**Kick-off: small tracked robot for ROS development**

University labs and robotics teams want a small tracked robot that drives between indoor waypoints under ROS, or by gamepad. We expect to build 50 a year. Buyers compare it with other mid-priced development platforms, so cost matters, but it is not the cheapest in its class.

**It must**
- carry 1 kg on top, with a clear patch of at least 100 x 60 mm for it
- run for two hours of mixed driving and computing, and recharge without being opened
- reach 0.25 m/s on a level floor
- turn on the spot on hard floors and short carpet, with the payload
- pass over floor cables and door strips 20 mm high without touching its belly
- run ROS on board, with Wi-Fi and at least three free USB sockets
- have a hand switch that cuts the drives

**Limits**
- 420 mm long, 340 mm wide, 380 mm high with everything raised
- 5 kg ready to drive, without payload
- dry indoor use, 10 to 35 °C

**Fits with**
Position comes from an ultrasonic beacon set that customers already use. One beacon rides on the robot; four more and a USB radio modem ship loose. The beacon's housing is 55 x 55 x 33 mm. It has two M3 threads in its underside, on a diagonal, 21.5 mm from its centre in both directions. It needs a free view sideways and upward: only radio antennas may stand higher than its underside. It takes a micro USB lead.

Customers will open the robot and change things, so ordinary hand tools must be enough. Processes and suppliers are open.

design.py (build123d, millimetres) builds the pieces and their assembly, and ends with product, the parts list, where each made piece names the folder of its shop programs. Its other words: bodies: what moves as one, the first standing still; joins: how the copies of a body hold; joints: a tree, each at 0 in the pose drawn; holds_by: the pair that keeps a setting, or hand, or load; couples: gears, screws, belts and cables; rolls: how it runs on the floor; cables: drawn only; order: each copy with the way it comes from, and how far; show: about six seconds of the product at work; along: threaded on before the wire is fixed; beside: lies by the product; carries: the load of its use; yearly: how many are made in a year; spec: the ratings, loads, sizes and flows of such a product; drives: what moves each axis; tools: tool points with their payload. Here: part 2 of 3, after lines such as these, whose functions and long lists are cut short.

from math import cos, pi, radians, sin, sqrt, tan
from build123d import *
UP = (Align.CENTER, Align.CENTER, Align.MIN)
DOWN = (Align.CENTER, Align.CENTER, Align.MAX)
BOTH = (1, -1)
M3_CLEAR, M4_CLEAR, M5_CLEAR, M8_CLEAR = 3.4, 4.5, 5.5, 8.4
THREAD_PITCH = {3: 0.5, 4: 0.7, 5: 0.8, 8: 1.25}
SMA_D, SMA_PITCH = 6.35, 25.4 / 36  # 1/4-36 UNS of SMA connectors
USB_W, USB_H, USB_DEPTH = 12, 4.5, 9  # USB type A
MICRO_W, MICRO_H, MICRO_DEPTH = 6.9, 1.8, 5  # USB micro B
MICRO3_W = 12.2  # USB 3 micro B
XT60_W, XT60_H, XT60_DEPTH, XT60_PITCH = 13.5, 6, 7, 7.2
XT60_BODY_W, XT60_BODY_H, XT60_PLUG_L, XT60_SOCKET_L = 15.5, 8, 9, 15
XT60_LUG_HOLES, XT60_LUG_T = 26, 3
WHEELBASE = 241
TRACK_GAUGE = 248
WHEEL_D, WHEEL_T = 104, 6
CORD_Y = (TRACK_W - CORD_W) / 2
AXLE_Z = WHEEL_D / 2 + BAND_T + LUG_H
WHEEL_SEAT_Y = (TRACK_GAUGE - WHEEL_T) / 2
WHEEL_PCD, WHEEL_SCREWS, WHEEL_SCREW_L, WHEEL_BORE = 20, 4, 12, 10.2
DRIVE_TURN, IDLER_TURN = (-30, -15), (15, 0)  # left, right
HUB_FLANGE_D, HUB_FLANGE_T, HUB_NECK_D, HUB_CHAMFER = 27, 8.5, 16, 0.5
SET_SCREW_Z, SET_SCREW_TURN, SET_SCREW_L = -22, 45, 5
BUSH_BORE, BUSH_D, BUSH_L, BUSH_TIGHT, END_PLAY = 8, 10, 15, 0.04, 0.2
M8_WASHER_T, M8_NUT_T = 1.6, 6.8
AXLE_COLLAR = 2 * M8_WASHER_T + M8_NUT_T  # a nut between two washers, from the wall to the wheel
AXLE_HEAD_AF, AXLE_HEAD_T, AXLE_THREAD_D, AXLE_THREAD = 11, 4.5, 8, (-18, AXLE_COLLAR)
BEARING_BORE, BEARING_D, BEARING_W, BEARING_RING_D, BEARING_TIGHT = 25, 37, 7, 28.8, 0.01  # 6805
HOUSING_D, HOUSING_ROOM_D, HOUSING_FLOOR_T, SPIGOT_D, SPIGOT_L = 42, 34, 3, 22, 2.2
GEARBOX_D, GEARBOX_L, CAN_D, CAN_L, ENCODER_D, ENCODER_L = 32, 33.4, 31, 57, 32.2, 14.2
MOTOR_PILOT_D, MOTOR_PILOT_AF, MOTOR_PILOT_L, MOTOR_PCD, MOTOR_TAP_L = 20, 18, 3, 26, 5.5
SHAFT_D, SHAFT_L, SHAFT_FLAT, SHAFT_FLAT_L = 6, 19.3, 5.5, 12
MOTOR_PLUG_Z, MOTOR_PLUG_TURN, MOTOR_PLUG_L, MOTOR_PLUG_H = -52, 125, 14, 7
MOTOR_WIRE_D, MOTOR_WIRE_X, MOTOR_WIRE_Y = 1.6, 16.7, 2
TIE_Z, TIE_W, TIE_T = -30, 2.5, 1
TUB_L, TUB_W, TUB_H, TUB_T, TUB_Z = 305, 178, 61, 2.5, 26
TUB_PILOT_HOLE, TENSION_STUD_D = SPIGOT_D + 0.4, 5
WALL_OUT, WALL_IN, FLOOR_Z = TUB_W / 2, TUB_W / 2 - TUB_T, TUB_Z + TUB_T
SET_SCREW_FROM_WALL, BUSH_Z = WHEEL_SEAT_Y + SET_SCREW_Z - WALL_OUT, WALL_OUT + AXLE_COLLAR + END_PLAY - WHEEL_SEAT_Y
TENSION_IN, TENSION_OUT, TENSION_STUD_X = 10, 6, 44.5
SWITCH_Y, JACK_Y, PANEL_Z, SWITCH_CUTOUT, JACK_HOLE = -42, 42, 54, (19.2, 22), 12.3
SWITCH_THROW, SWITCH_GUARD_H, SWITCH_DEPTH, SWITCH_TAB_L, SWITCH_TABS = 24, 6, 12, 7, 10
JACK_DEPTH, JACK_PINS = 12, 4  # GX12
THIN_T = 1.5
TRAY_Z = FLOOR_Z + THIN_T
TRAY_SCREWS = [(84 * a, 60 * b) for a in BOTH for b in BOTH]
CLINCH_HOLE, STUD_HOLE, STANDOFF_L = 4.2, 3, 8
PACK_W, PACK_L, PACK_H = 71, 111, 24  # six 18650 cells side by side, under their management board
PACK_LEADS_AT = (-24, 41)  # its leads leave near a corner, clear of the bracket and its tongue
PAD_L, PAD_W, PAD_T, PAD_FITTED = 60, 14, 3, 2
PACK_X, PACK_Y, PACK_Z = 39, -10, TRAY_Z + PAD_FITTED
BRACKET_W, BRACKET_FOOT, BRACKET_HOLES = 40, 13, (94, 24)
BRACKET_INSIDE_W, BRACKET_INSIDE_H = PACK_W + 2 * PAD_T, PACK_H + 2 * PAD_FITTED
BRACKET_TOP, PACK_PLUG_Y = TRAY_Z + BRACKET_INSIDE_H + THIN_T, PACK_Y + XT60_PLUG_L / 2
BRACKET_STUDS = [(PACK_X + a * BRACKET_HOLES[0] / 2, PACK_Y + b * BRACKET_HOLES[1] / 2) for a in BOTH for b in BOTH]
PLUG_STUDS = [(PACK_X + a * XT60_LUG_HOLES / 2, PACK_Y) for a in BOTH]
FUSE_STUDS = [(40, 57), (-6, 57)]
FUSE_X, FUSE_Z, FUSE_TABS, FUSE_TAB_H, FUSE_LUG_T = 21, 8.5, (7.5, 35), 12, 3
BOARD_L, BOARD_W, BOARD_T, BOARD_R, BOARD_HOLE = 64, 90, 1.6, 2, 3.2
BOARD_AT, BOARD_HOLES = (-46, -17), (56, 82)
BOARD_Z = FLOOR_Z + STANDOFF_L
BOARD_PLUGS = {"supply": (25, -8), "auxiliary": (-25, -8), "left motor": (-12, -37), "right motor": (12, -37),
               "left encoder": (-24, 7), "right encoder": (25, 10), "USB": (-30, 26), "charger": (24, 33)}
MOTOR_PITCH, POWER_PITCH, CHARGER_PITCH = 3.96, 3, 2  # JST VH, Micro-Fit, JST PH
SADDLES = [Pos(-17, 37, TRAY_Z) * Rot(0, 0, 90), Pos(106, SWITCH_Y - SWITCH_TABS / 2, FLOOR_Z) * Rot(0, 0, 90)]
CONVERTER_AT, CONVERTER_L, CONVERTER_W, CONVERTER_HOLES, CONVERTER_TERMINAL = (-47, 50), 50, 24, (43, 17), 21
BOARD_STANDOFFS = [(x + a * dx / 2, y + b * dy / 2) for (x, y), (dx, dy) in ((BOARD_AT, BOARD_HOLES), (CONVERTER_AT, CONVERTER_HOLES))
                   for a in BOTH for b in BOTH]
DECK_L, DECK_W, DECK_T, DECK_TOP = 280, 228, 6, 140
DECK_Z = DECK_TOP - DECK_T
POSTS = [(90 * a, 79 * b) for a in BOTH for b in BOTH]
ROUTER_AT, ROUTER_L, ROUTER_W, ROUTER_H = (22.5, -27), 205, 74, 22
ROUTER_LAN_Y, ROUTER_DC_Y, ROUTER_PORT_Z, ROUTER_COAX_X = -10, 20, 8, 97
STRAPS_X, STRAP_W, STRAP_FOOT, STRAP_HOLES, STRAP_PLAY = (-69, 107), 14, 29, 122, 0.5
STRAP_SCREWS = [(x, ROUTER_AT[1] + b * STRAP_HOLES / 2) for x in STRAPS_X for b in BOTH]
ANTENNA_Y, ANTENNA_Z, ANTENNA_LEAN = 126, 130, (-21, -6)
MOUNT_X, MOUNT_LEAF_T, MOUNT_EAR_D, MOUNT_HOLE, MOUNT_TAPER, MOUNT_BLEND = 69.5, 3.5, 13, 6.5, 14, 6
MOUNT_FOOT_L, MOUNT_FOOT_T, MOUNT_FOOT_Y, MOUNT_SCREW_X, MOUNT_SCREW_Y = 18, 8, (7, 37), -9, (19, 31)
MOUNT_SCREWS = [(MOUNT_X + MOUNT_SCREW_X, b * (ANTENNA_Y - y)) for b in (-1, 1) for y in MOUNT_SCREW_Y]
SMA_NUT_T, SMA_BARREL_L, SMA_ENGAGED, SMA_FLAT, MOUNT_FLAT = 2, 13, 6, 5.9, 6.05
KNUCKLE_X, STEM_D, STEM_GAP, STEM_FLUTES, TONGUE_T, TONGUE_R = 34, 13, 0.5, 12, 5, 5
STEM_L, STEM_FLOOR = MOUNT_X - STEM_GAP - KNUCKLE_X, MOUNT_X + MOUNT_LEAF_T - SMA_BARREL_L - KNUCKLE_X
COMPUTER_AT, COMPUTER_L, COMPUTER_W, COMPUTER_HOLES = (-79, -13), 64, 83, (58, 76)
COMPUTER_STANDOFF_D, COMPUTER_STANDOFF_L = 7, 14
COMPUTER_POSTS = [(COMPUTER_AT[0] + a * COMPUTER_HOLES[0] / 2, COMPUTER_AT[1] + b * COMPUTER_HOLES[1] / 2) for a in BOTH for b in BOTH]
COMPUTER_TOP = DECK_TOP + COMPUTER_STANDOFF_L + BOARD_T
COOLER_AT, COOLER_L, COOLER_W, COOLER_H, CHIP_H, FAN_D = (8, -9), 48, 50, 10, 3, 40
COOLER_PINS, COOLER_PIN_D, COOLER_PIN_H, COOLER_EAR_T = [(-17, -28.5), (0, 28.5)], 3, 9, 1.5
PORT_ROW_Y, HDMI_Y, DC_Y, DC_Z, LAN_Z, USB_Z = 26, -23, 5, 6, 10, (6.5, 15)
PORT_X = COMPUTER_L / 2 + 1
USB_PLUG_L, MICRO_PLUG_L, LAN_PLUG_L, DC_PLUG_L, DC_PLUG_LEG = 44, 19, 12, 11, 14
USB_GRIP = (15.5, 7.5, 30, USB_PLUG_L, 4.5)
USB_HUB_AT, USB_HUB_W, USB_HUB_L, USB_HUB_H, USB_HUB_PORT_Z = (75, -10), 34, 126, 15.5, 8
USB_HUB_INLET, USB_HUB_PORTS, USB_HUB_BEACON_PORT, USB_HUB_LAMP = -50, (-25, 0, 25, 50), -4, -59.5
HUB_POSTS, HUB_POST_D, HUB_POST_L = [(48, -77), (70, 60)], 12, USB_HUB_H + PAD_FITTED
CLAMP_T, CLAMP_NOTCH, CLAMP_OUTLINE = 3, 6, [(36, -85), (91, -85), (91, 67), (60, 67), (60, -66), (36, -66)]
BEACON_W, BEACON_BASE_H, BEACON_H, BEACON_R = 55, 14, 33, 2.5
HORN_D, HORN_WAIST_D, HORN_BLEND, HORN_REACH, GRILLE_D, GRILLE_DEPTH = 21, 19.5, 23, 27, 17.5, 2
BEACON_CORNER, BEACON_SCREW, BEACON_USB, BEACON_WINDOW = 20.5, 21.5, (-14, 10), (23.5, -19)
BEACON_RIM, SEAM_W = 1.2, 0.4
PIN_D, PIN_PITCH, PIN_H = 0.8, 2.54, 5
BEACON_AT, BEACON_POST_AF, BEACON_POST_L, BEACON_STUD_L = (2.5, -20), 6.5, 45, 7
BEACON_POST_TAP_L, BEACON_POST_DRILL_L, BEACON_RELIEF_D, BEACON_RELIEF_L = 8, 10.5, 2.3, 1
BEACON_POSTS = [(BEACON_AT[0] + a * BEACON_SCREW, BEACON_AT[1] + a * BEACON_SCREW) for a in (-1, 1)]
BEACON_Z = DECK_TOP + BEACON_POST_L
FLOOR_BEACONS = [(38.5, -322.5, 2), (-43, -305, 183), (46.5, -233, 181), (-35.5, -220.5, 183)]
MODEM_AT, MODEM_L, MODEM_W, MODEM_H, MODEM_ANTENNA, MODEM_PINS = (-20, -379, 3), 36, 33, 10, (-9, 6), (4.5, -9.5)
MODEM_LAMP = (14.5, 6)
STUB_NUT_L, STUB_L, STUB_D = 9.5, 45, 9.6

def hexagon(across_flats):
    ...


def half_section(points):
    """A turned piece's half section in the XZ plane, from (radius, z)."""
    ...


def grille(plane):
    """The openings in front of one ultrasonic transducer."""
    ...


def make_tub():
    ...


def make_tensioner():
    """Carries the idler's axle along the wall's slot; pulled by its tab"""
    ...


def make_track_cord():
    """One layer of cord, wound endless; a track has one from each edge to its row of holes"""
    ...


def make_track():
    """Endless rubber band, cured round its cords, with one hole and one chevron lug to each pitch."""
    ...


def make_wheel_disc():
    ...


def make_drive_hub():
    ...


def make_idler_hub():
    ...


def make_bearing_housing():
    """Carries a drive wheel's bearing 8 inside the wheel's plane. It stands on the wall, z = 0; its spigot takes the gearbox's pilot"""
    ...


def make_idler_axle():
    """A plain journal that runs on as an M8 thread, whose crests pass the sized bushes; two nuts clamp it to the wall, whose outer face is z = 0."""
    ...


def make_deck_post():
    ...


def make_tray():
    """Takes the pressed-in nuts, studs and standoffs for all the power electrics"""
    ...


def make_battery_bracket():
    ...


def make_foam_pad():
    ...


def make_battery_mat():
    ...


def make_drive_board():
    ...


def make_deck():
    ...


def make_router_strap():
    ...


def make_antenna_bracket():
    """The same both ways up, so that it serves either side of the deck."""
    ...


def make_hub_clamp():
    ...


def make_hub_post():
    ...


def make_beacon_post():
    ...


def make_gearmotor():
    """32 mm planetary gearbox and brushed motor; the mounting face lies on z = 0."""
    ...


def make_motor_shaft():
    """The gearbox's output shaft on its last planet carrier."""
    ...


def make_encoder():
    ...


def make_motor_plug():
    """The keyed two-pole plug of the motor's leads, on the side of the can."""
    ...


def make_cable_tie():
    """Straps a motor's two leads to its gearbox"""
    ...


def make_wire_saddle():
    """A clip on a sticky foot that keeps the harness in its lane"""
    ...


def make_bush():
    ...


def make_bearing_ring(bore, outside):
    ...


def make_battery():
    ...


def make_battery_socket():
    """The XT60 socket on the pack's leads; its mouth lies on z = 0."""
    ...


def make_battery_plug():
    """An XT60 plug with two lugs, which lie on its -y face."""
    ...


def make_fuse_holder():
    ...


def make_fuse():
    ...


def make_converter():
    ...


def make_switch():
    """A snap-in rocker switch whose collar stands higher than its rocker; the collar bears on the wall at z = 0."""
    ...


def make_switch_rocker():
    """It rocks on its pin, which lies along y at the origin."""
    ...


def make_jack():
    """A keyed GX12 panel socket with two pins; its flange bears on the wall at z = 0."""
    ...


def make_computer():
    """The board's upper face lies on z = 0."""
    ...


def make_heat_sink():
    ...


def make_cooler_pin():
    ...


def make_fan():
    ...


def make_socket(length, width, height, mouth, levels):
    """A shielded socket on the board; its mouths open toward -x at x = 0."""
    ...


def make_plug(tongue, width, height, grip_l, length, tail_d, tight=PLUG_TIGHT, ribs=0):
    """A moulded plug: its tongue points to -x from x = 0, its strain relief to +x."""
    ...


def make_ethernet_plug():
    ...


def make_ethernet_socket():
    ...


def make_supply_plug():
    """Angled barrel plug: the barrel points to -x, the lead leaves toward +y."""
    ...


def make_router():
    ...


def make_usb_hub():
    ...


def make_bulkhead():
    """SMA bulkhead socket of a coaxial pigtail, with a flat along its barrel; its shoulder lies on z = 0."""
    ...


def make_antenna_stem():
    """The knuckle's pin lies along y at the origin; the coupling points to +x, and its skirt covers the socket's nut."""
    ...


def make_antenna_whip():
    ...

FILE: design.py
def make_pins(columns, rows):
    """A pin header; its carrier lies under the housing's face, which is z = 0."""
    with BuildPart() as pins:
        with Locations((0, 0, -2)):
            Box(columns * PIN_PITCH, rows * PIN_PITCH, 1, align=UP)
            with GridLocations(PIN_PITCH, PIN_PITCH, columns, rows):
                Box(PIN_D, PIN_D, PIN_H + 2, align=UP)
    return pins.part


def make_beacon():
    """Four transducers look sideways and one up, each behind a grille; their horns blend into one another."""
    horn_z, mouth, waist = BEACON_H - HORN_D / 2, HORN_D / 2, HORN_WAIST_D / 2
    header = make_pins(4, 4).moved(Location((-BEACON_CORNER, -BEACON_CORNER, BEACON_BASE_H)))
    with BuildPart() as blend:
        with BuildSketch(Plane.XZ):
            with BuildLine():
                Polyline((HORN_BLEND, horn_z + waist), (HORN_BLEND, BEACON_H), (0, BEACON_H), (0, 0), (HORN_BLEND - waist, 0), (HORN_BLEND - waist, horn_z))
                RadiusArc((HORN_BLEND - waist, horn_z), (HORN_BLEND, horn_z + waist), waist)
            make_face()
        revolve(axis=Axis.Z)
    with BuildPart() as beacon:
        Box(2 * HORN_BLEND - 1, 2 * HORN_BLEND - 1, horn_z + waist - 0.3, align=UP)
        with GridLocations(2 * HORN_BLEND, 2 * HORN_BLEND, 2, 2):
            add(blend.part, mode=Mode.SUBTRACT)
        with BuildSketch():
            RectangleRounded(BEACON_W, BEACON_W, BEACON_R)
        base = extrude(amount=BEACON_BASE_H, mode=Mode.PRIVATE)
        add(base.chamfer(0.7, None, base.edges().group_by(Axis.Z)[-1]))
        with BuildSketch(Plane.XY.offset(BEACON_BASE_H)):  # seam between the lid and the shell's rim
            RectangleRounded(BEACON_W - 2 * BEACON_RIM, BEACON_W - 2 * BEACON_RIM, BEACON_R - BEACON_RIM)
            offset(amount=-SEAM_W, mode=Mode.SUBTRACT)
            with PolarLocations(0, 2, angular_range=180):
                Rectangle(BEACON_W, HORN_D, mode=Mode.SUBTRACT)
        extrude(amount=-SEAM_W, mode=Mode.SUBTRACT)
        with Locations((*BEACON_WINDOW, BEACON_BASE_H)):  # window of the slide switches
            Box(3, 9, 2, align=DOWN, mode=Mode.SUBTRACT)
        with PolarLocations(0, 2, angular_range=180):  # the horns' cheeks run straight down to the lid
            Box(2 * HORN_REACH - 2, HORN_WAIST_D + 0.4, horn_z - 1, align=UP)
        with Locations((0, 0, BEACON_H)):
            Cone(mouth + 1.5, mouth - 0.7, 3, align=DOWN)
        for turn in range(0, 360, 90):
            face = Plane((0, 0, horn_z), x_dir=(0, 1, 0), z_dir=(1, 0, 0)).rotated((0, 0, turn))
            with Locations(face.offset(HORN_REACH - 0.7)):
                Cone(waist - 0.2, mouth, 7, align=DOWN)
                Cone(mouth, mouth - 0.7, 0.7, align=UP)
            extrude(grille(face.offset(HORN_REACH)), -GRILLE_DEPTH, mode=Mode.SUBTRACT)
        extrude(grille(Plane.XY.offset(BEACON_H)), -GRILLE_DEPTH, mode=Mode.SUBTRACT)
        with Locations((-BEACON_CORNER, BEACON_CORNER, BEACON_BASE_H)):
            Cylinder(SMA_D / 2, 6, align=UP)
        with Locations((BEACON_W / 2, *BEACON_USB)):
            Box(2 * MICRO_DEPTH, MICRO_W, MICRO_H, mode=Mode.SUBTRACT)
        with Locations(*[(a * BEACON_SCREW, a * BEACON_SCREW) for a in BOTH]):
            Hole(3 / 2, BEACON_STUD_L + 1.5)
        add(header, mode=Mode.SUBTRACT)
    return beacon.part


def make_modem():
    header = make_pins(8, 2).moved(Location((*MODEM_PINS, MODEM_H)))
    with BuildPart() as modem:
        with BuildSketch():
            RectangleRounded(MODEM_L, MODEM_W, BEACON_R)
        extrude(amount=MODEM_H)
        chamfer(modem.edges().group_by(Axis.Z)[-1], 0.5)
        with BuildSketch(Plane.XY.offset(MODEM_H - 3.5)):  # seam between lid and shell
            RectangleRounded(MODEM_L + 1, MODEM_W + 1, BEACON_R)
            RectangleRounded(MODEM_L - 0.8, MODEM_W - 0.8, BEACON_R, mode=Mode.SUBTRACT)
        extrude(amount=SEAM_W, mode=Mode.SUBTRACT)
        with Locations((*MODEM_LAMP, MODEM_H)):
            Hole(2, 1.5)
        with Locations((*MODEM_ANTENNA, MODEM_H)):
            Cylinder(SMA_D / 2, 6, align=UP)
        with Locations((MODEM_L / 2, 3, MODEM_H - 3)):
            Box(2 * MICRO_DEPTH, MICRO_W + 1, MICRO_H + 1, mode=Mode.SUBTRACT)
        with Locations((-9, -MODEM_W / 2, MODEM_H - 3)):
            Cylinder(1.6, 4, rotation=(90, 0, 0), mode=Mode.SUBTRACT)  # reset button
        add(header, mode=Mode.SUBTRACT)
    return modem.part


def make_stub_nut():
    with BuildPart() as nut:
        Cylinder(3.9, STUB_NUT_L, align=UP)
        extrude(Plane.XY.offset(2.5) * hexagon(8), 6)
        Hole(SMA_D / 2, 6.5)
    return nut.part


def make_stub_antenna():
    with BuildPart() as stub:
        with Locations((0, 0, STUB_NUT_L)):
            Cone(STUB_D / 2, STUB_D / 2 - 0.4, STUB_L, align=UP)
        fillet(stub.edges().sort_by(Axis.Z)[-1], 3)
    return stub.part


# ---------------------------------------------------------------- standard parts

def make_button_screw(d, length):
    """ISO 7380"""
    head, high = 0.95 * d, 0.55 * d
    with BuildPart() as screw:
        with BuildSketch(Plane.XZ):
            with BuildLine():
                Polyline((0.42 * d, high), (0, high), (0, -length), (0.38 * d, -length), (d / 2, 0.12 * d - length), (d / 2, 0), (head, 0), (head, 0.08 * d))
                RadiusArc((head, 0.08 * d), (0.42 * d, high), -d)
            make_face()
        revolve(axis=Axis.Z)
        extrude(Plane.XY.offset(high) * hexagon({3: 2, 4: 2.5}[d]), -0.35 * d, mode=Mode.SUBTRACT)
    return screw.part


def make_countersunk_screw(d, length):
    """ISO 10642"""
    with BuildPart() as screw:
        revolve(half_section([(0, 0), (1.12 * d, 0), (d / 2, -0.62 * d), (d / 2, 0.1 * d - length), (0.4 * d, -length), (0, -length)]), Axis.Z)
        extrude(hexagon({3: 2, 4: 2.5}[d]), -0.4 * d, mode=Mode.SUBTRACT)
    return screw.part


def make_wheel_screw():
    with BuildPart() as screw:  # ISO 7046 M3 x 12
        revolve(half_section([(0, 0), (2.8, 0), (2.8, -0.35), (1.5, -1.65), (1.5, 0.3 - WHEEL_SCREW_L), (1.2, -WHEEL_SCREW_L), (0, -WHEEL_SCREW_L)]), Axis.Z)
        with BuildSketch(Plane.XZ, Plane.YZ):
            Polygon((-1.6, 0), (-0.5, -1.8), (0.5, -1.8), (1.6, 0), align=None)
        extrude(amount=0.35, both=True, mode=Mode.SUBTRACT)
    return screw.part


def make_set_screw():
    with BuildPart() as screw:  # ISO 4026 M4 x 5
        revolve(half_section([(0, 0), (2, 0), (2, 0.5 - SET_SCREW_L), (1.5, -SET_SCREW_L), (0, -SET_SCREW_L)]), Axis.Z)
        extrude(hexagon(2), -2, mode=Mode.SUBTRACT)
    return screw.part


def make_nut(d, across_flats, height, collar=0):
    with BuildPart() as nut:
        extrude(hexagon(across_flats), height)
        if collar:
            with Locations((0, 0, height)):
                Cone(0.47 * across_flats, 0.4 * across_flats, collar, align=UP)
        Hole(d / 2)
    return nut.part


def make_ring(bore, outside, height):
    """Washers and round standoffs."""
    with BuildPart() as ring:
        Cylinder(outside / 2, height, align=UP)
        Hole(bore / 2)
    return ring.part


def make_clinch_nut():
    with BuildPart() as nut:
        revolve(half_section([(1.5, -0.9), (CLINCH_HOLE / 2, -0.9), (CLINCH_HOLE / 2, 0), (3.15, 0), (3.15, 1.5), (1.5, 1.5)]), Axis.Z)
    return nut.part


def make_stud(d, length):
    with BuildPart() as stud:
        Cylinder(d / 2, length, align=UP)
    return stud.part


# ---------------------------------------------------------------- places: the right side is the left one turned half round

SIDES = [Rot(0, 0, 0), Rot(0, 0, 180)]
FLIP = Rot(180, 0, 0)


def outward(side, x, y, turn=0):
    """On a line across the tub at the axles' height, y from the middle, with z pointing outward."""
    return SIDES[side] * Pos(x, -y, AXLE_Z) * Rot(90, 0, 0) * Rot(0, 0, turn)


MOTORS = [outward(s, -WHEELBASE / 2, WALL_IN) for s in (0, 1)]
DRIVES = [outward(s, -WHEELBASE / 2, WHEEL_SEAT_Y, DRIVE_TURN[s]) for s in (0, 1)]
IDLERS = [outward(s, WHEELBASE / 2, WHEEL_SEAT_Y, IDLER_TURN[s]) for s in (0, 1)]
AXLES = [outward(s, WHEELBASE / 2, 0) for s in (0, 1)]
TENSION_STUDS = [outward(s, WHEELBASE / 2 - TENSION_STUD_X, 0) for s in (0, 1)]
SWITCH = Pos(TUB_L / 2, SWITCH_Y, PANEL_Z) * Rot(0, 90, 0)
JACK = Pos(-TUB_L / 2, JACK_Y, PANEL_Z) * Rot(0, -90, 0)
COMPUTER = Pos(*COMPUTER_AT, COMPUTER_TOP)
ROUTER = Pos(*ROUTER_AT, DECK_Z - ROUTER_H)
USB_HUB = Pos(*USB_HUB_AT, DECK_TOP)
MOUNTS = [Pos(MOUNT_X, -ANTENNA_Y, ANTENNA_Z), Pos(MOUNT_X, ANTENNA_Y, ANTENNA_Z) * FLIP]
KNUCKLES = [Pos(KNUCKLE_X, b * ANTENNA_Y, ANTENNA_Z) * Rot(lean, 0, 0) for b, lean in zip((-1, 1), ANTENNA_LEAN)]
BEACONS = [Pos(*BEACON_AT, BEACON_Z)] + [Pos(x, y, 0) * Rot(0, 0, turn) for x, y, turn in FLOOR_BEACONS]
MODEM = Pos(*MODEM_AT[:2], 0) * Rot(0, 0, MODEM_AT[2])
STUBS = [at * Pos(-BEACON_CORNER, BEACON_CORNER, BEACON_BASE_H) for at in BEACONS] + [MODEM * Pos(*MODEM_ANTENNA, MODEM_H)]
BACK = Rot(0, 0, 180)
USB_PLUGS = [*[COMPUTER * Pos(PORT_X, PORT_ROW_Y, z) for z in USB_Z], USB_HUB * Pos(-USB_HUB_W / 2, USB_HUB_BEACON_PORT, USB_HUB_PORT_Z) * BACK]
HUB_PLUG = USB_HUB * Pos(USB_HUB_W / 2, USB_HUB_INLET, USB_HUB_PORT_Z)
MICRO_PLUG = BEACONS[0] * Pos(BEACON_W / 2, *BEACON_USB)
LAN_PLUGS = [COMPUTER * Pos(-PORT_X, PORT_ROW_Y, LAN_Z) * BACK, ROUTER * Pos(-ROUTER_L / 2, ROUTER_LAN_Y, ROUTER_PORT_Z) * BACK]
SUPPLY_PLUGS = [COMPUTER * Pos(-PORT_X, DC_Y, DC_Z) * BACK * Rot(-35, 0, 0), ROUTER * Pos(-ROUTER_L / 2, ROUTER_DC_Y, ROUTER_PORT_Z) * BACK * Rot(-90, 0, 0)]
PADS = [*[Pos(PACK_X, PACK_Y + b * BRACKET_HOLES[1] / 2, TRAY_Z + BRACKET_INSIDE_H) * FLIP for b in BOTH],
        *[Pos(x, ROUTER_AT[1], DECK_Z - ROUTER_H - PAD_FITTED) * Rot(0, 0, 90) for x in STRAPS_X],
        *[USB_HUB * Pos(0, b * USB_HUB_L / 4, HUB_POST_L) * Rot(0, 0, 90) * FLIP for b in BOTH],
        *[Pos(PACK_X + a * (PACK_W + PAD_T) / 2 - PAD_T / 2, PACK_Y, PACK_Z + PACK_H / 2) * Rot(0, 90, 90) for a in (-1, 1)],
        *[Pos(PACK_X, PACK_Y + b * PACK_L / 2, PACK_Z + PACK_H - PAD_W / 2) * Rot(-b * 90, 0, 0) for b in BOTH]]
PACK_PLUG = Pos(PACK_X, PACK_PLUG_Y, BRACKET_TOP + XT60_BODY_H / 2) * Rot(90, 0, 0)

if __name__ == "__main__":
    gearmotor, motor_shaft, encoder, motor_plug = make_gearmotor(), make_motor_shaft(), make_encoder(), make_motor_plug()
    track, disc, drive_hub, idler_hub, bush = make_track(), make_wheel_disc(), make_drive_hub(), make_idler_hub(), make_bush()
    axle, tensioner, deck_post, hub_post, beacon_post = make_idler_axle(), make_tensioner(), make_deck_post(), make_hub_post(), make_beacon_post()
    housing, inner_ring, outer_ring = make_bearing_housing(), make_bearing_ring(BEARING_BORE, BEARING_RING_D), make_bearing_ring(BEARING_RING_D + 0.1, BEARING_D)
    cord, fuse_holder, fuse, pad, cooler_pin = make_track_cord(), make_fuse_holder(), make_fuse(), make_foam_pad(), make_cooler_pin()
    strap, antenna_bracket, bulkhead, stem, whip = make_router_strap(), make_antenna_bracket(), make_bulkhead(), make_antenna_stem(), make_antenna_whip()
    beacon, beacon_pins, stub_nut, stub = make_beacon(), make_pins(4, 4), make_stub_nut(), make_stub_antenna()
    usb, cable_tie, saddle = (USB_W, USB_H, USB_DEPTH), make_cable_tie(), make_wire_saddle()
    usb_plug, lan_plug, supply_plug = make_plug(usb, *USB_GRIP, ribs=3), make_ethernet_plug(), make_supply_plug()
    button_m3, board_m3, button_m4, short_sunk_m3 = make_button_screw(3, 6), make_button_screw(3, 8), make_button_screw(4, 12), make_countersunk_screw(3, 10)
    long_button_m3, sunk_m3, sunk_m4 = make_button_screw(3, 10), make_countersunk_screw(3, 12), make_countersunk_screw(4, 16)
    washer_m3, washer_m5, washer_m8 = make_ring(3.2, 7, 0.5), make_ring(5.3, 10, 1), make_ring(M8_CLEAR, 16, M8_WASHER_T)
    nut_m3, nut_m5, nut_m8, sma_nut = make_nut(3, 5.5, 2.4, 1.6), make_nut(5, 8, 4.7, 1.5), make_nut(8, 13, M8_NUT_T, 2.4), make_nut(SMA_D, 8, SMA_NUT_T)
    collar_nut, wheel_screw, tension_stud = make_nut(8, 13, M8_NUT_T), make_wheel_screw(), make_stud(TENSION_STUD_D, 16)
    standoff, nylon_standoff = make_ring(3, CLINCH_HOLE, STANDOFF_L), make_ring(3, COMPUTER_STANDOFF_D, COMPUTER_STANDOFF_L)
    set_screw, clinch_nut, stud = make_set_screw(), make_clinch_nut(), make_stud(STUD_HOLE, 10)
    strip = WALL_IN - TUB_T
    assembly = Compound(children=[
        Pos(0, 0, TUB_Z) * make_tub(),  # Tub-1
        *[at * gearmotor for at in MOTORS],  # Gearmotor
        *[at * encoder for at in MOTORS],  # Encoder
        *[at * Rot(0, 0, MOTOR_PLUG_TURN) * motor_plug for at in MOTORS],  # Motor plug
        *[at * Rot(0, 0, turn + SET_SCREW_TURN) * motor_shaft for at, turn in zip(MOTORS, DRIVE_TURN)],  # Motor shaft
        *[at * Pos(0, 0, TUB_T) * housing for at in MOTORS],  # Bearing housing
        *[at * Rot(0, 0, 45 + 90 * k) * Pos(MOTOR_PCD / 2, 0, TUB_T + HOUSING_FLOOR_T) * long_button_m3 for at in MOTORS for k in range(4)],  # Motor screw, thread lock
        *[at * Rot(0, 0, MOTOR_PLUG_TURN) * Pos(0, 0, TIE_Z) * cable_tie for at in MOTORS],  # Cable tie
        *[at * drive_hub for at in DRIVES],  # Drive hub
        *[at * Pos(0, 0, -HUB_FLANGE_T) * inner_ring for at in DRIVES],  # Drive bearing inner ring
        *[at * Pos(0, 0, -HUB_FLANGE_T) * outer_ring for at in DRIVES],  # Drive bearing outer ring
        *[at * Rot(0, 0, SET_SCREW_TURN) * Pos(SHAFT_FLAT - SHAFT_D / 2 + SET_SCREW_L, 0, SET_SCREW_Z) * Rot(0, 90, 0) * set_screw for at in DRIVES],  # Set screw, thread lock
        *[at * idler_hub for at in IDLERS],  # Idler hub
        *[at * Pos(0, 0, z) * bush for at in IDLERS for z in (BUSH_Z, BUSH_Z + BUSH_L)],  # Idler bush
        *[at * disc for at in DRIVES + IDLERS],  # Wheel disc
        *[at * Rot(0, 0, 90 * k) * Pos(WHEEL_PCD / 2, 0, WHEEL_T) * wheel_screw for at in DRIVES + IDLERS for k in range(WHEEL_SCREWS)],  # Wheel screw, thread lock
        *[at * Pos(0, 0, WALL_IN) * FLIP * tensioner for at in AXLES],  # Tensioner
        *[at * Pos(0, 0, WALL_OUT) * axle for at in AXLES],  # Idler axle
        *[at * Pos(0, 0, y) * washer_m8 for at in AXLES for y in (WALL_OUT + AXLE_COLLAR - M8_WASHER_T, WALL_OUT, strip - M8_WASHER_T)],  # Axle washer
        *[at * Pos(0, 0, WALL_OUT + M8_WASHER_T) * collar_nut for at in AXLES],  # Collar nut, thread lock
        *[at * Pos(0, 0, strip - M8_WASHER_T) * FLIP * nut_m8 for at in AXLES],  # Axle nut
        *[at * Pos(0, 0, WALL_OUT) * FLIP * tension_stud for at in TENSION_STUDS],  # Tension stud
        *[at * Pos(0, 0, strip - 1) * washer_m5 for at in TENSION_STUDS],  # Tension washer
        *[at * Pos(0, 0, strip - 1) * FLIP * nut_m5 for at in TENSION_STUDS],  # Tension nut
        *[Pos(0, b * TRACK_GAUGE / 2, AXLE_Z) * track for b in (-1, 1)],  # Track
        *[Pos(0, b * TRACK_GAUGE / 2 + a * CORD_Y, AXLE_Z) * cord for b in (-1, 1) for a in (-1, 1)],  # Track cord
        SWITCH * make_switch(),  # Main switch-1
        SWITCH * Rot(0, SWITCH_THROW / 2, 0) * make_switch_rocker(),  # Switch rocker-1
        JACK * make_jack(),  # Charging socket-1
        JACK * Pos(0, 0, -TUB_T) * FLIP * make_nut(12, 15, 2.5),  # Socket nut-1
        Pos(0, 0, FLOOR_Z) * make_tray(),  # Tray-1
        *[Pos(x, y, TRAY_Z) * clinch_nut for x, y in TRAY_SCREWS],  # Clinch nut
        *[Pos(x, y, DECK_Z - THIN_T) * FLIP * clinch_nut for x, y in STRAP_SCREWS],  # Clinch nut
        *[Pos(x, y, FLOOR_Z) * standoff for x, y in BOARD_STANDOFFS],  # Clinch standoff
        *[Pos(x, y, FLOOR_Z) * stud for x, y in BRACKET_STUDS + FUSE_STUDS],  # Clinch stud
        *[Pos(x, y, BRACKET_TOP - THIN_T) * stud for x, y in PLUG_STUDS],  # Clinch stud
        *[Pos(x, y, TUB_Z) * FLIP * button_m3 for x, y in TRAY_SCREWS],  # Tray screw, thread lock
        Pos(PACK_X, PACK_Y, TRAY_Z) * make_battery_mat(),  # Battery mat-1
        Pos(PACK_X, PACK_Y, PACK_Z) * make_battery(),  # Battery-1
        PACK_PLUG * make_battery_socket(),  # Battery socket-1
        PACK_PLUG * make_battery_plug(),  # Battery plug-1
        Pos(PACK_X, PACK_Y, TRAY_Z) * make_battery_bracket(),  # Battery bracket-1
        *[at * pad for at in PADS],  # Foam pad
        *[Pos(x, y, TRAY_Z + THIN_T) * washer_m3 for x, y in BRACKET_STUDS],  # Bracket washer
        *[Pos(x, y, TRAY_Z + THIN_T + 0.5) * nut_m3 for x, y in BRACKET_STUDS],  # Lock nut
        *[Pos(x, y, TRAY_Z + FUSE_LUG_T) * nut_m3 for x, y in FUSE_STUDS],  # Lock nut
        *[Pos(x, y, BRACKET_TOP + XT60_LUG_T) * nut_m3 for x, y in PLUG_STUDS],  # Lock nut
        *[Pos(x, y, TRAY_Z) * fuse_holder for x, y in FUSE_STUDS],  # Fuse holder
        Pos(*FUSE_STUDS[0], TRAY_Z) * Pos(FUSE_X, 0, FUSE_Z) * fuse,  # Main fuse-1
        Pos(*FUSE_STUDS[1], TRAY_Z) * Pos(FUSE_X, 0, FUSE_Z) * fuse,  # Auxiliary fuse-1
        *[at * saddle for at in SADDLES],  # Wire saddle
        Pos(*BOARD_AT, BOARD_Z) * make_drive_board(),  # Drive board-1
        Pos(*CONVERTER_AT, BOARD_Z) * make_converter(),  # Converter-1
        *[Pos(x, y, BOARD_Z + BOARD_T) * board_m3 for x, y in BOARD_STANDOFFS],  # Board screw
        *[Pos(x, y, COMPUTER_TOP) * board_m3 for x, y in COMPUTER_POSTS],  # Board screw
        *[Pos(x, y, FLOOR_Z) * deck_post for x, y in POSTS],  # Deck post
        *[Pos(x, y, TUB_Z) * FLIP * button_m4 for x, y in POSTS],  # Post screw, thread lock
        Pos(0, 0, DECK_Z) * make_deck(),  # Deck-1
        *[Pos(x, y, DECK_TOP - 0.07) * sunk_m4 for x, y in POSTS],  # Deck screw
        *[Pos(x, y, DECK_TOP - 0.04) * short_sunk_m3 for x, y in STRAP_SCREWS],  # Strap screw
        *[Pos(x, y, DECK_TOP - 0.04) * sunk_m3 for x, y in MOUNT_SCREWS],  # Fitting screw
        *[Pos(x, y, DECK_Z + 0.04) * FLIP * sunk_m3 for x, y in COMPUTER_POSTS + BEACON_POSTS + HUB_POSTS],  # Fitting screw
        ROUTER * make_router(),  # Router-1
        *[Pos(x, ROUTER_AT[1], DECK_Z) * Rot(0, 0, 90) * FLIP * strap for x in STRAPS_X],  # Router strap
        *[at * antenna_bracket for at in MOUNTS],  # Antenna bracket
        *[at * Pos(MOUNT_LEAF_T, 0, 0) * Rot(0, 90, 0) * bulkhead for at in MOUNTS],  # Antenna socket
        *[at * Rot(0, -90, 0) * sma_nut for at in MOUNTS],  # Antenna socket nut
        *[at * stem for at in KNUCKLES],  # Antenna stem
        *[at * whip for at in KNUCKLES],  # Antenna whip
        *[Pos(x, y, DECK_TOP) * nylon_standoff for x, y in COMPUTER_POSTS],  # Nylon standoff
        COMPUTER * make_computer(),  # Computer-1
        COMPUTER * Pos(*COOLER_AT, CHIP_H) * make_heat_sink(),  # Heat sink-1
        COMPUTER * Pos(*COOLER_AT, CHIP_H + COOLER_H) * make_fan(),  # Fan-1
        *[COMPUTER * Pos(*COOLER_AT) * Pos(x, y, CHIP_H + COOLER_EAR_T) * cooler_pin for x, y in COOLER_PINS],  # Cooler pin
        COMPUTER * Pos(-PORT_X, PORT_ROW_Y) * make_ethernet_socket(),  # Ethernet socket-1
        COMPUTER * Pos(-PORT_X, HDMI_Y) * make_socket(12, 15, 7, (14, 4.5, 8), [3.8]),  # HDMI socket-1
        COMPUTER * Pos(PORT_X, PORT_ROW_Y) * BACK * make_socket(18, 14.5, 19, usb, USB_Z),  # USB socket-1
        USB_HUB * make_usb_hub(),  # USB hub-1
        *[Pos(x, y, DECK_TOP) * hub_post for x, y in HUB_POSTS],  # Hub post
        Pos(0, 0, DECK_TOP + HUB_POST_L) * make_hub_clamp(),  # Hub clamp-1
        *[Pos(x, y, DECK_TOP + HUB_POST_L + CLAMP_T) * long_button_m3 for x, y in HUB_POSTS],  # Clamp screw
        *[Pos(x, y, DECK_TOP) * beacon_post for x, y in BEACON_POSTS],  # Beacon post
        *[at * beacon for at in BEACONS],  # Beacon
        *[at * Pos(-BEACON_CORNER, -BEACON_CORNER, BEACON_BASE_H) * beacon_pins for at in BEACONS],  # Beacon pins
        MODEM * make_modem(),  # Modem-1
        MODEM * Pos(*MODEM_PINS, MODEM_H) * make_pins(8, 2),  # Modem pins-1
        *[at * stub_nut for at in STUBS],  # Stub antenna nut
        *[at * stub for at in STUBS],  # Stub antenna
        *[at * usb_plug for at in USB_PLUGS],  # USB plug
        HUB_PLUG * make_plug((MICRO3_W, MICRO_H, MICRO_DEPTH), *USB_GRIP, ribs=3),  # Hub plug-1
        MICRO_PLUG * make_plug((MICRO_W, MICRO_H, MICRO_DEPTH), 10, 6, 14, MICRO_PLUG_L, 3.6),  # Micro USB plug-1
        *[at * lan_plug for at in LAN_PLUGS],  # Ethernet plug
        *[at * supply_plug for at in SUPPLY_PLUGS],  # Supply plug
    ])


# ---------------------------------------------------------------- the product

def copies(piece, *numbers):
    return [f"{piece}-{n}" for n in numbers]


def span(piece, first, last):
    return copies(piece, *range(first, last + 1))


def point(at, x=0, y=0, z=0):
    return [round(v, 2) for v in (at * Pos(x, y, z)).position]


def way(at, x=0, y=0, z=0):
    return [round(v, 4) for v in (at * Pos(x, y, z)).position - at.position]


def thread(male, d, start, end, pitch=None):
    return {"male": male, "d": d, "pitch": pitch or THREAD_PITCH[d], "from": list(start), "to": list(end)}


def ring_of_threads(pcd, first, depth):
    spots = [(pcd / 2 * cos(radians(first + 90 * k)), pcd / 2 * sin(radians(first + 90 * k))) for k in range(4)]
    return [thread(False, 3, (x, y, 0), (x, y, -depth)) for x, y in spots]


def made(folder, material, finish, *threads):
    return {"folder": folder, "material": material, "finish": finish, **({"threads": list(threads)} if threads else {})}


def bought(name, material, finish, grams, *threads):
    return {"bought": name, "material": material, "finish": finish, "grams": grams, **({"threads": list(threads)} if threads else {})}


def put(names, towards, travel):
    return {"put": names, "from": list(towards), "travel": travel}


def cable(d, finish, start, points, end):
    """start and end: (terminal, the way the cable leaves it); points: its course between them."""
    course = [Vector(p) for p in (start[0], *points, end[0])]
    ways = [Vector(start[1]), *[(b - a).normalized() + (c - b).normalized() for a, b, c in zip(course, course[1:], course[2:])], -Vector(end[1])]
    return {"d": d, "finish": finish, "through": [["frame", [round(v, 2) for v in p], [round(v, 3) for v in w.normalized()]] for p, w in zip(course, ways)]}

def wire(d, finish, start, first, corners, last, end):
    """A lead of the harness in straight runs: it leaves its terminals by first and last, and rounds each corner at 3.8 diameters."""
    tips = [(Vector(at), Vector(at) + Vector(out) * length) for (at, out), length in ((start, first), (end, last))]
    course = [*tips[0], *map(Vector, corners), *reversed(tips[1])]
    through = [(course[0], Vector(start[1]))]
    for a, b, c in zip(course, course[1:], course[2:]):
        u, v = (b - a).normalized(), (c - b).normalized()
        early = 3.8 * d * tan(radians(u.get_angle(v)) / 2)
        through += [(b - u * early, u), (b + v * early, v)]
    through.append((course[-1], -Vector(end[1])))
    return {"d": d, "finish": finish, "through": [["frame", [round(v, 2) for v in p], [round(v, 3) for v in w]] for p, w in through]}


def lead(at, *offset, along):
    return point(at, *offset), way(at, *along)


X, Y, Z = (1, 0, 0), (0, 1, 0), (0, 0, 1)
NX, NY, NZ = (-1, 0, 0), (0, -1, 0), (0, 0, -1)
OUT, IN, HANDS = (NY, Y), (Y, NY), ("left", "right")
SHEET, BAR = "aluminium 5052-H32", "aluminium 6061-T6"
GEARMOTOR = "planetary gear motor 32 mm, brushed, 24 V 11 W, 1:100, with Hall encoder and suppression capacitors"
SBC = "single-board computer 5 V 12 W with fan cooler"
ROCKER = "snap-in rocker switch with guard collar, double pole, 16 A"
DIPOLE = "swivel dipole antenna 2.4 GHz 5 dBi, RP-SMA, with friction hinge"
BEACON = "ultrasonic positioning beacon 55 x 55 x 33 with radio and its own protected cell"
RADIO_MODEM = "radio modem of the beacon set, USB"
STUB = "stub antenna 915 MHz, SMA"
RED, BLACK = "#c8302a plastic", "black rubber"


def board_pin(plug, dx=0, dy=0):
    return lead(Pos(*BOARD_AT, BOARD_Z + BOARD_T) * Pos(*BOARD_PLUGS[plug]), dx, dy, 0, along=Z)


def pack_lead(sign):
    return lead(Pos(PACK_X, PACK_Y, PACK_Z + PACK_H) * Pos(*PACK_LEADS_AT), 0, sign * XT60_PITCH / 2, 0, along=Z)


def socket_pole(sign):
    return lead(PACK_PLUG, sign * XT60_PITCH / 2, 0, -XT60_SOCKET_L, along=NZ)


def plug_pole(sign):
    return lead(PACK_PLUG, sign * XT60_PITCH / 2, 0, XT60_PLUG_L, along=Z)


def switch_tab(sign):
    return lead(SWITCH, sign * SWITCH_TABS / 2, -SWITCH_TABS / 2, -SWITCH_DEPTH - SWITCH_TAB_L, along=NZ)


def fuse_tab(holder, tab, dy=0):
    return lead(Pos(*FUSE_STUDS[holder], TRAY_Z), FUSE_TABS[tab], dy, FUSE_TAB_H, along=Z)


def converter_terminal(end, dy):
    return lead(Pos(*CONVERTER_AT, BOARD_Z + BOARD_T), end * CONVERTER_TERMINAL, dy, 9, along=Z)


def motor_pin(side, sign):
    return lead(MOTORS[side] * Rot(0, 0, MOTOR_PLUG_TURN), MOTOR_WIRE_X, sign * MOTOR_WIRE_Y, MOTOR_PLUG_Z + MOTOR_PLUG_L / 2, along=Z)


def encoder_lead(side):
    return lead(MOTORS[side], 0, ENCODER_D / 2, -GEARBOX_L - CAN_L - ENCODER_L / 2, along=Y)


def supply_lead(k):
    return lead(SUPPLY_PLUGS[k], DC_PLUG_L / 2, DC_PLUG_LEG, 0, along=Y)


def wheel_screws(wheel, out):
    return put(span("Wheel screw, thread lock", 4 * wheel - 3, 4 * wheel), out, 14)


def idler_steps(s):
    """Tensioner and idler of one side, while the tub is still empty. The collar nut sets the wheel's end play, once, on the bench."""
    n, out, inward = s + 1, OUT[s], IN[s]
    return [
        put([f"Tension stud-{n}"], out, 18), put([f"Tensioner-{n}"], inward, 16),
        put([f"Tension washer-{n}"], inward, 14), put([f"Tension nut-{n}"], inward, 12),
        {"group": f"{HANDS[s]} idler wheel", "steps": [
            {"put": [f"Idler hub-{n}"]}, put([f"Idler bush-{2 * n - 1}"], inward, 16), put([f"Idler bush-{2 * n}"], out, 10),
            put([f"Wheel disc-{n + 2}"], out, 10), wheel_screws(n + 2, out), put([f"Idler axle-{n}"], out, 60),
            put([f"Axle washer-{3 * n - 2}"], inward, 30), put([f"Collar nut, thread lock-{n}"], inward, 28), put([f"Axle washer-{3 * n - 1}"], inward, 22)]},
        put([f"@{HANDS[s]} idler wheel"], out, 20),
        put([f"Axle washer-{3 * n}"], inward, 16), put([f"Axle nut-{n}"], inward, 14)]


def drive_steps(s):
    """Motor, drive wheel and track of one side."""
    n, out, inward = s + 1, OUT[s], IN[s]
    return [
        {"put": [f"{part}-{n}" for part in ("Gearmotor", "Encoder", "Motor plug", "Motor shaft")], "path": [[0, 24 * inward[1], 0], [0, 0, 60]]},
        put([f"Bearing housing-{n}"], out, 20), put(span("Motor screw, thread lock", 4 * n - 3, 4 * n), out, 40),
        {"put": [f"Cable tie-{n}"], "in_place": "tied"},
        {"group": f"{HANDS[s]} drive wheel", "steps": [
            {"put": [f"Drive hub-{n}"]}, put([f"Drive bearing inner ring-{n}", f"Drive bearing outer ring-{n}"], inward, 30),
            put([f"Wheel disc-{n}"], out, 6), wheel_screws(n, out)]},
        put([f"@{HANDS[s]} drive wheel"], out, 30),
        put([f"Set screw, thread lock-{n}"], way(DRIVES[s] * Rot(0, 0, SET_SCREW_TURN), 1), 20),
        {"group": f"{HANDS[s]} track", "steps": [{"put": span("Track cord", 2 * n - 1, 2 * n)}, {"put": [f"Track-{n}"], "in_place": "poured"}]},
        # Endless: worked over the teeth with the idler slid in, then tensioned by the tab and both lock nuts
        {"put": [f"@{HANDS[s]} track"], "in_place": "wound"}]


def beacon_steps(n):
    return [{"put": [f"Beacon-{n}", f"Beacon pins-{n}"], "from": list(Z), "travel": 40}, put([f"Stub antenna nut-{n}", f"Stub antenna-{n}"], Z, 25)]


product = {
    "name": "ROS tracked mobile robot",
    "yearly": 50,
    "pieces": {
        "Tub": made("tub", SHEET, "aluminium"),
        "Tensioner": made("tensioner", SHEET, "aluminium"),
        "Track": made("track", "rubber NR", "black rubber"),
        "Wheel disc": made("wheel_disc", "acetal (POM)", "black plastic"),
        "Drive hub": made("drive_hub", BAR, "aluminium", *ring_of_threads(WHEEL_PCD, 0, HUB_FLANGE_T),
                          thread(False, 4, *[point(Rot(0, 0, SET_SCREW_TURN), d / 2, 0, SET_SCREW_Z) for d in (HUB_NECK_D, SHAFT_D)])),
        "Idler hub": made("idler_hub", BAR, "aluminium", *ring_of_threads(WHEEL_PCD, 0, HUB_FLANGE_T)),
        "Idler axle": made("idler_axle", "stainless steel 303", "stainless steel", thread(True, AXLE_THREAD_D, *[(0, 0, z) for z in AXLE_THREAD])),
        "Bearing housing": made("bearing_housing", BAR, "aluminium"),
        "Deck post": made("deck_post", BAR, "aluminium"),
        "Tray": made("tray", SHEET, "aluminium"),
        "Battery bracket": made("battery_bracket", SHEET, "aluminium"),
        "Foam pad": made("foam_pad", "foam", "black foam"),
        "Battery mat": made("battery_mat", "foam", "black foam"),
        "Drive board": made("drive_board", "FR4", "green plastic"),
        "Deck": made("deck", "ABS", "#2a2a2c plastic"),
        "Router strap": made("router_strap", SHEET, "black paint"),
        "Antenna bracket": made("antenna_bracket", "aluminium 7075-T6", "black paint",
                                *[thread(False, 3, *[(MOUNT_SCREW_X, y, b * MOUNT_FOOT_T / 2) for b in BOTH]) for y in MOUNT_SCREW_Y]),
        "Hub clamp": made("hub_clamp", "ABS", "#2a2a2c plastic"),
        "Hub post": made("hub_post", "acetal (POM)", "white plastic"),
        "Beacon post": made("beacon_post", BAR, "aluminium", thread(True, 3, (0, 0, BEACON_POST_L + BEACON_RELIEF_L), (0, 0, BEACON_POST_L + BEACON_STUD_L))),
        "Gearmotor": bought(GEARMOTOR, "steel", "zinc steel", 320, *ring_of_threads(MOTOR_PCD, 45, MOTOR_TAP_L)),
        "Encoder": bought(GEARMOTOR, "ABS", "black plastic", 14),
        "Motor plug": bought(GEARMOTOR, "PA6", "white plastic", 2),
        "Motor shaft": bought(GEARMOTOR, "steel", "steel", 14),
        "Drive bearing inner ring": {"bought": "BEARING 6805"},
        "Drive bearing outer ring": {"bought": "BEARING 6805"},
        "Track cord": bought("polyester tyre cord 0.8, rubber-dipped, wound in 21 turns", "fabric", "black fabric", 13),
        "Cable tie": bought("cable tie 2.5 x 150", "PA6", "black plastic", 0.4),
        "Wire saddle": bought("self-adhesive wire saddle, 40 high", "PA6", "white plastic", 1),
        "Idler bush": bought("oil-filled sintered bronze bush 8 x 10 x 15", "sintered bronze", "bronze", 3),
        "Battery": bought("lithium-ion battery 22.2 V 2.6 Ah, 6S, with management board (cell balancing, protection, thermistor cut-off) and XT60 socket",
                          "ABS", "#1d2433 plastic", 320),
        "Battery socket": bought("XT60 socket 30 A on the pack's leads", "PA6", "black plastic", 4),
        "Battery plug": bought("XT60 plug 30 A with mounting lugs", "PA6", "black plastic", 5),
        "Fuse holder": bought("fuse holder 5 x 20, 10 A, with tabs", "PA6", "black plastic", 4),
        "Main fuse": bought("ceramic fuse 5 x 20, 5 A slow, high breaking capacity", "ceramic", "steel", 1),
        "Auxiliary fuse": bought("ceramic fuse 5 x 20, 2 A slow, high breaking capacity", "ceramic", "steel", 1),
        "Converter": bought("step-down converter 24 V to 5 V 6 A with screw terminals", "FR4", "#1c3f8f plastic", 22),
        "Main switch": bought(ROCKER, "PA6", "black plastic", 9),
        "Switch rocker": bought(ROCKER, "PA6", RED, 1),
        "Charging socket": bought("GX12 charging socket, two poles, keyed, 5 A", "PA6", "chrome", 6, thread(True, 12, (0, 0, 0), (0, 0, -8), 0.75)),
        "Socket nut": bought("panel nut M12 x 0.75", "brass", "chrome", 2, thread(False, 12, (0, 0, 0), (0, 0, 2.5), 0.75)),
        "Router": bought("Wi-Fi router and bridge 5 V 5 W with two antenna leads", "ABS", "#222327 plastic", 240),
        "Antenna socket": bought("RP-SMA bulkhead socket on a coaxial pigtail", "brass", "gold", 4, thread(True, SMA_D, (0, 0, -1), (0, 0, -SMA_BARREL_L), SMA_PITCH)),
        "Antenna socket nut": bought("SMA panel nut 1/4-36", "brass", "gold", 0.4, thread(False, SMA_D, (0, 0, 0), (0, 0, SMA_NUT_T), SMA_PITCH)),
        "Antenna stem": bought(DIPOLE, "ABS", "black plastic", 8, thread(False, SMA_D, (STEM_FLOOR + SMA_ENGAGED, 0, 0), (STEM_FLOOR, 0, 0), SMA_PITCH)),
        "Antenna whip": bought(DIPOLE, "ABS", "black plastic", 15),
        "Computer": bought(SBC, "FR4", "#23282a plastic", 26),
        "Heat sink": bought(SBC, "aluminium", "#1591c4 paint", 18),
        "Fan": bought(SBC, "PC", "clear", 7),
        "Cooler pin": bought(SBC, "PA6", "white plastic", 0.3),
        "Ethernet socket": bought(SBC, "steel", "steel", 4),
        "HDMI socket": bought(SBC, "steel", "steel", 1),
        "USB socket": bought(SBC, "steel", "steel", 4),
        "Nylon standoff": bought("nylon standoff M3 x 14, tapped through", "PA6", "white plastic", 0.5, thread(False, 3, (0, 0, 0), (0, 0, COMPUTER_STANDOFF_L))),
        "USB hub": bought("USB 3 hub, bus powered, with a micro B inlet and five type A outlets", "ABS", "black plastic", 55),
        "Beacon": bought(BEACON, "ABS", "black plastic", 55,
                         thread(True, SMA_D, *[(-BEACON_CORNER, BEACON_CORNER, BEACON_BASE_H + z) for z in (0, 6)], SMA_PITCH),
                         *[thread(False, 3, *[(a * BEACON_SCREW, a * BEACON_SCREW, z) for z in (0, BEACON_STUD_L + 1.5)]) for a in BOTH]),
        "Beacon pins": bought(BEACON, "brass", "steel", 1),
        "Modem": bought(RADIO_MODEM, "ABS", "black plastic", 12, thread(True, SMA_D, *[(*MODEM_ANTENNA, MODEM_H + z) for z in (0, 6)], SMA_PITCH)),
        "Modem pins": bought(RADIO_MODEM, "brass", "steel", 1),
        "Stub antenna nut": bought(STUB, "brass", "gold", 2, thread(False, SMA_D, (0, 0, 0), (0, 0, 6.5), SMA_PITCH)),
        "Stub antenna": bought(STUB, "TPE", "black plastic", 4),
        "USB plug": bought("USB type A plug, moulded on its cable", "PVC", "black plastic", 7),
        "Hub plug": bought("USB 3 micro B plug, moulded on its cable", "PVC", "black plastic", 6),
        "Micro USB plug": bought("USB micro B plug, moulded on its cable", "PVC", "black plastic", 2),
        "Ethernet plug": bought("RJ45 plug, moulded on its patch cable", "PVC", RED, 3),
        "Supply plug": bought("angled barrel plug 5.5 x 2.1, 5 A, moulded on its cable", "PVC", "black plastic", 4),
        "Motor screw, thread lock": {"bought": "ISO7380 M3x10", "finish": "stainless steel"},
        "Tray screw, thread lock": {"bought": "ISO7380 M3x6", "finish": "stainless steel"},
        "Board screw": {"bought": "ISO7380 M3x8", "finish": "stainless steel"},
        "Clamp screw": {"bought": "ISO7380 M3x10", "finish": "stainless steel"},
        "Post screw, thread lock": {"bought": "ISO7380 M4x12", "finish": "stainless steel"},
        "Wheel screw, thread lock": bought("countersunk screw with cross recess, ISO 7046 M3 x 12", "stainless steel", "stainless steel", 0.6,
                                           thread(True, 3, (0, 0, -2), (0, 0, -WHEEL_SCREW_L))),
        "Fitting screw": {"bought": "ISO10642 M3x12", "finish": "stainless steel"},
        "Strap screw": {"bought": "ISO10642 M3x10", "finish": "stainless steel"},
        "Deck screw": {"bought": "ISO10642 M4x16", "finish": "stainless steel"},
        "Set screw, thread lock": {"bought": "ISO4026 M4x5"},
        "Tension stud": {"bought": "STUD M5x16"},
        "Tension washer": {"bought": "ISO7089 M5"},
        "Tension nut": {"bought": "ISO7040 M5"},
        "Axle washer": {"bought": "ISO7089 M8"},
        "Collar nut, thread lock": {"bought": "ISO4032 M8"},
        "Axle nut": {"bought": "ISO7040 M8"},
        "Bracket washer": {"bought": "ISO7089 M3"},
        "Lock nut": {"bought": "ISO10511 M3"},
        "Clinch nut": {"bought": "CLINCH M3"},
        "Clinch standoff": {"bought": "STANDOFF M3x8"},
        "Clinch stud": {"bought": "STUD M3x10"}},
    "bodies": {
        "frame": ["Tub-1"],
        **{f"{hand} drive": [f"Motor shaft-{n}", f"Drive hub-{n}", f"Drive bearing inner ring-{n}", f"Set screw, thread lock-{n}", f"Wheel disc-{n}",
                             *span("Wheel screw, thread lock", 4 * n - 3, 4 * n)] for n, hand in enumerate(HANDS, 1)},
        **{f"{hand} tensioner": [f"Tensioner-{n}", f"Idler axle-{n}", f"Collar nut, thread lock-{n}", f"Axle nut-{n}",
                                 *span("Axle washer", 3 * n - 2, 3 * n)] for n, hand in enumerate(HANDS, 1)},
        **{f"{hand} idler": [f"Idler hub-{n}", f"Wheel disc-{n + 2}", *span("Idler bush", 2 * n - 1, 2 * n),
                             *span("Wheel screw, thread lock", 4 * n + 5, 4 * n + 8)] for n, hand in enumerate(HANDS, 1)},
        **{f"{hand} whip": [f"Antenna whip-{n}"] for n, hand in enumerate(HANDS, 1)},
        "switch rocker": ["Switch rocker-1"]},
    "joins": [
        # The bushes are pressed in on a shouldered mandrel, and their bores are sized last, in line, to 8 F7
        *[[f"Idler bush-{k}", f"Idler hub-{(k + 1) // 2}", "press"] for k in range(1, 5)],
        *[[f"Drive bearing inner ring-{n}", f"Drive hub-{n}", "press"] for n in (1, 2)],
        *[[f"Track-{(k + 1) // 2}", f"Track cord-{k}", "overmould"] for k in range(1, 5)],
        *[[f"Tension stud-{n}", "Tub-1", "press"] for n in (1, 2)], ["Main switch-1", "Tub-1", "snap"],
        *[[stud, "Battery bracket-1", "press"] for stud in span("Clinch stud", 7, 8)],
        *[[part, "Tray-1", "press"] for part in span("Clinch nut", 1, 4) + span("Clinch standoff", 1, 8) + span("Clinch stud", 1, 6)],
        *[[f"Clinch nut-{k + 4}", f"Router strap-{(k + 1) // 2}", "press"] for k in range(1, 5)],
        *[[f"Foam pad-{k}", on, "glue"] for k, on in enumerate(  # self-adhesive, like the mat and the saddles
            ["Battery bracket-1"] * 2 + copies("Router strap", 1, 2) + ["Hub clamp-1"] * 2 + ["Battery-1"] * 2 + ["Battery bracket-1"] * 2, 1)],
        ["Battery mat-1", "Tray-1", "glue"],
        *[[f"Foam pad-{k}", on, "glue"] for k, on in enumerate(["Router-1"] * 2 + ["USB hub-1"] * 2, 3)],  # foam tape, sticky on both faces
        ["Wire saddle-1", "Tray-1", "glue"], ["Wire saddle-2", "Tub-1", "glue"],
        *[[f"Cable tie-{n}", f"Gearmotor-{n}", "tie"] for n in (1, 2)],
        *[[f"{port} socket-1", "Computer-1", "solder"] for port in ("Ethernet", "HDMI", "USB")],
        ["Fan-1", "Heat sink-1", "glue"],
        ["Main fuse-1", "Fuse holder-1", "snap"], ["Auxiliary fuse-1", "Fuse holder-2", "snap"],
        # Plugs hold by their contact springs and the RJ45 by its latch, and all come out by hand
        ["Battery plug-1", "Battery socket-1", "press"], ["Hub plug-1", "USB hub-1", "press"],
        *[[f"USB plug-{k}", socket, "press"] for k, socket in enumerate(["USB socket-1"] * 2 + ["USB hub-1"], 1)],
        ["Micro USB plug-1", "Beacon-1", "press"], ["Ethernet plug-1", "Ethernet socket-1", "snap"], ["Ethernet plug-2", "Router-1", "snap"],
        ["Supply plug-1", "Computer-1", "press"], ["Supply plug-2", "Router-1", "press"]],
    "joints": [
        *[{"name": f"{hand} drive", "type": "hinge", "on": "frame", "moves": f"{hand} drive", "at": point(DRIVES[s]), "axis": list(Y)} for s, hand in enumerate(HANDS)],
        *[{"name": f"{hand} tension", "type": "slide", "on": "frame", "moves": f"{hand} tensioner", "at": point(AXLES[s], z=WALL_IN), "axis": way(AXLES[s], 1),
           "range": [-TENSION_IN, TENSION_OUT], "holds_by": [f"Tensioner-{s + 1}", "Tub-1"]} for s, hand in enumerate(HANDS)],
        *[{"name": f"{hand} idler", "type": "hinge", "on": f"{hand} tensioner", "moves": f"{hand} idler", "at": point(IDLERS[s]), "axis": list(Y)} for s, hand in enumerate(HANDS)],
        *[{"name": f"{hand} antenna", "type": "hinge", "on": "frame", "moves": f"{hand} whip", "at": point(KNUCKLES[s]), "axis": way(KNUCKLES[s], 0, -1),
           "range": [0, 90], "holds_by": [f"Antenna whip-{s + 1}", f"Antenna stem-{s + 1}"]} for s, hand in enumerate(HANDS)],
        {"name": "main switch", "type": "hinge", "on": "frame", "moves": "switch rocker", "at": point(SWITCH), "axis": list(NY),
         "range": [0, SWITCH_THROW], "holds_by": ["Switch rocker-1", "Main switch-1"]}],
    "couples": [{"follows": f"{hand} idler", "drive": f"{hand} drive", "between": [f"Wheel disc-{n + 2}", f"Wheel disc-{n}"], "belt": f"Track-{n}"}
                for n, hand in enumerate(HANDS, 1)],
    # Motor: 17 mN m at 0.7 A, 3.4 A stalled; gearbox 1:100, 60% efficient. Speed at rated torque on 22.2 V; peak at the bridges' 0.94 A.
    # A turn on the spot with the payload asks 0.85 N m at a friction of 0.7, and 1.2 N m at 1.0.
    # The tracks are set to 15 N a run, and their cords stretch 0.1 mm under the peak pull of 27 N.
    # Weight and tracks put 33 N on each drive wheel's own bearing; the gearbox, listed for 35 N, is left with 9 N, and 26 N in a turn.
    "drives": [{"joint": f"{hand} drive", "by": [f"Gearmotor-{n}", f"Motor shaft-{n}"], "rated": 1.0, "peak": 1.45, "speed": 340, "brake": False}
               for n, hand in enumerate(HANDS, 1)],
    "rolls": {"along": list(NX), "wheels": [[f"{hand} {wheel}", f"Wheel disc-{n + k}"] for n, hand in enumerate(HANDS, 1) for wheel, k in (("drive", 0), ("idler", 2))]},
    "tools": [{"on": "Deck-1", "at": [0, 60, DECK_TOP], "payload_kg": 1}],
    "carries": [{"on": ["Deck-1"], "newtons": 10}],
    "beside": [*span("Beacon", 2, 5), *span("Beacon pins", 2, 5), "Modem-1", "Modem pins-1", *span("Stub antenna nut", 2, 6), *span("Stub antenna", 2, 6)],
    # Battery rail: one pack, 22.2 V, 5 A fuse, main switch, drive board; the switch cuts the drives. 18 AWG, on insulated receptacles.
    #   Each motor: one H-bridge of the drive board, by its red and black pair of 20 AWG, limited to 0.94 A;
    #   the controller shuts both off when commands cease or an encoder stands still under power.
    # Charging rail: a 25.2 V, 1 A charger on the keyed GX12 socket, by 24 AWG to the drive board's JST PH plug, through its 1.5 A fuse and blocking diode
    #   and by 20 AWG to the main fuse, so that the socket's pins are dead. The pack's own board balances its six cells and watches their heat.
    # Auxiliary rail: the drive board's outlet, 22.2 V, 2 A fuse, to the converter.
    # 5 V rail: converter, 6 A, to the computer with its fan (4 A) and the router (1 A); hub and beacon draw on the computer's USB.
    # Logic rail: the drive board's regulator, 5 V, 1 A, to its controller and by a four-core lead to each encoder.
    # Data: computer to drive board and to the hub's inlet, hub to beacon (USB); computer to router (Ethernet); router to both antennas (coaxial).
    "cables": [
        *[wire(2, colour, pack_lead(sign), 9, [], 21.5 + sign * XT60_PITCH / 2, socket_pole(sign)) for sign, colour in ((1, RED), (-1, BLACK))],
        wire(2, RED, plug_pole(1), 10, [(64, -24.5, 63.5), (64, 30, 63.5)], 21.5, fuse_tab(0, 0)),
        wire(2, RED, fuse_tab(0, 1, 1.2), 16, [(86, 38, 58), (86, -47, 49)], 20, switch_tab(1)),
        wire(2, RED, switch_tab(-1), 39, [(82, -47, 66), (-6, -47, 66)], 27.9, board_pin("supply", 0, -POWER_PITCH)),
        wire(2, BLACK, plug_pole(-1), 10, [], 25.4, board_pin("supply")),
        *[wire(1.4, colour, lead(JACK, sign * JACK_PINS / 2, 0, -JACK_DEPTH, along=NZ), 24, [(-92, 33 - sign * 1.5, 64), (-44, 33 - sign * 1.5, 64)], 24,
               board_pin("charger", -sign * CHARGER_PITCH / 2)) for sign, colour in ((1, RED), (-1, BLACK))],
        wire(1.6, RED, board_pin("supply", 0, POWER_PITCH), 22, [(-6, -4, 62), (-6, 49, 68), (58, 49, 68)], 24, fuse_tab(0, 1, -1.2)),
        wire(2, RED, board_pin("auxiliary", 0, POWER_PITCH / 2), 20, [(-82, -14, 58), (-82, 36, 58), (2, 38, 58)], 16, fuse_tab(1, 1)),
        wire(2, RED, fuse_tab(1, 0), 14, [], 9, converter_terminal(1, 3)),
        wire(2, BLACK, board_pin("auxiliary", 0, -POWER_PITCH / 2), 17, [(-84.5, -16, 55), (-84.5, 39, 55), (-40, 39, 55)], 9, converter_terminal(1, -3)),
        wire(3.5, BLACK, converter_terminal(-1, -2.5), 26, [], 28, supply_lead(1)),
        cable(3.5, BLACK, converter_terminal(-1, 2.5),
              [(-78, 50, 70), (-94, 22, 88), (-108, -8, 98), (-124, -45, 100), (-135, -68, 112), (-127, -74, 132), (-124, -66, 146), (-120, -42, 148)], supply_lead(0)),
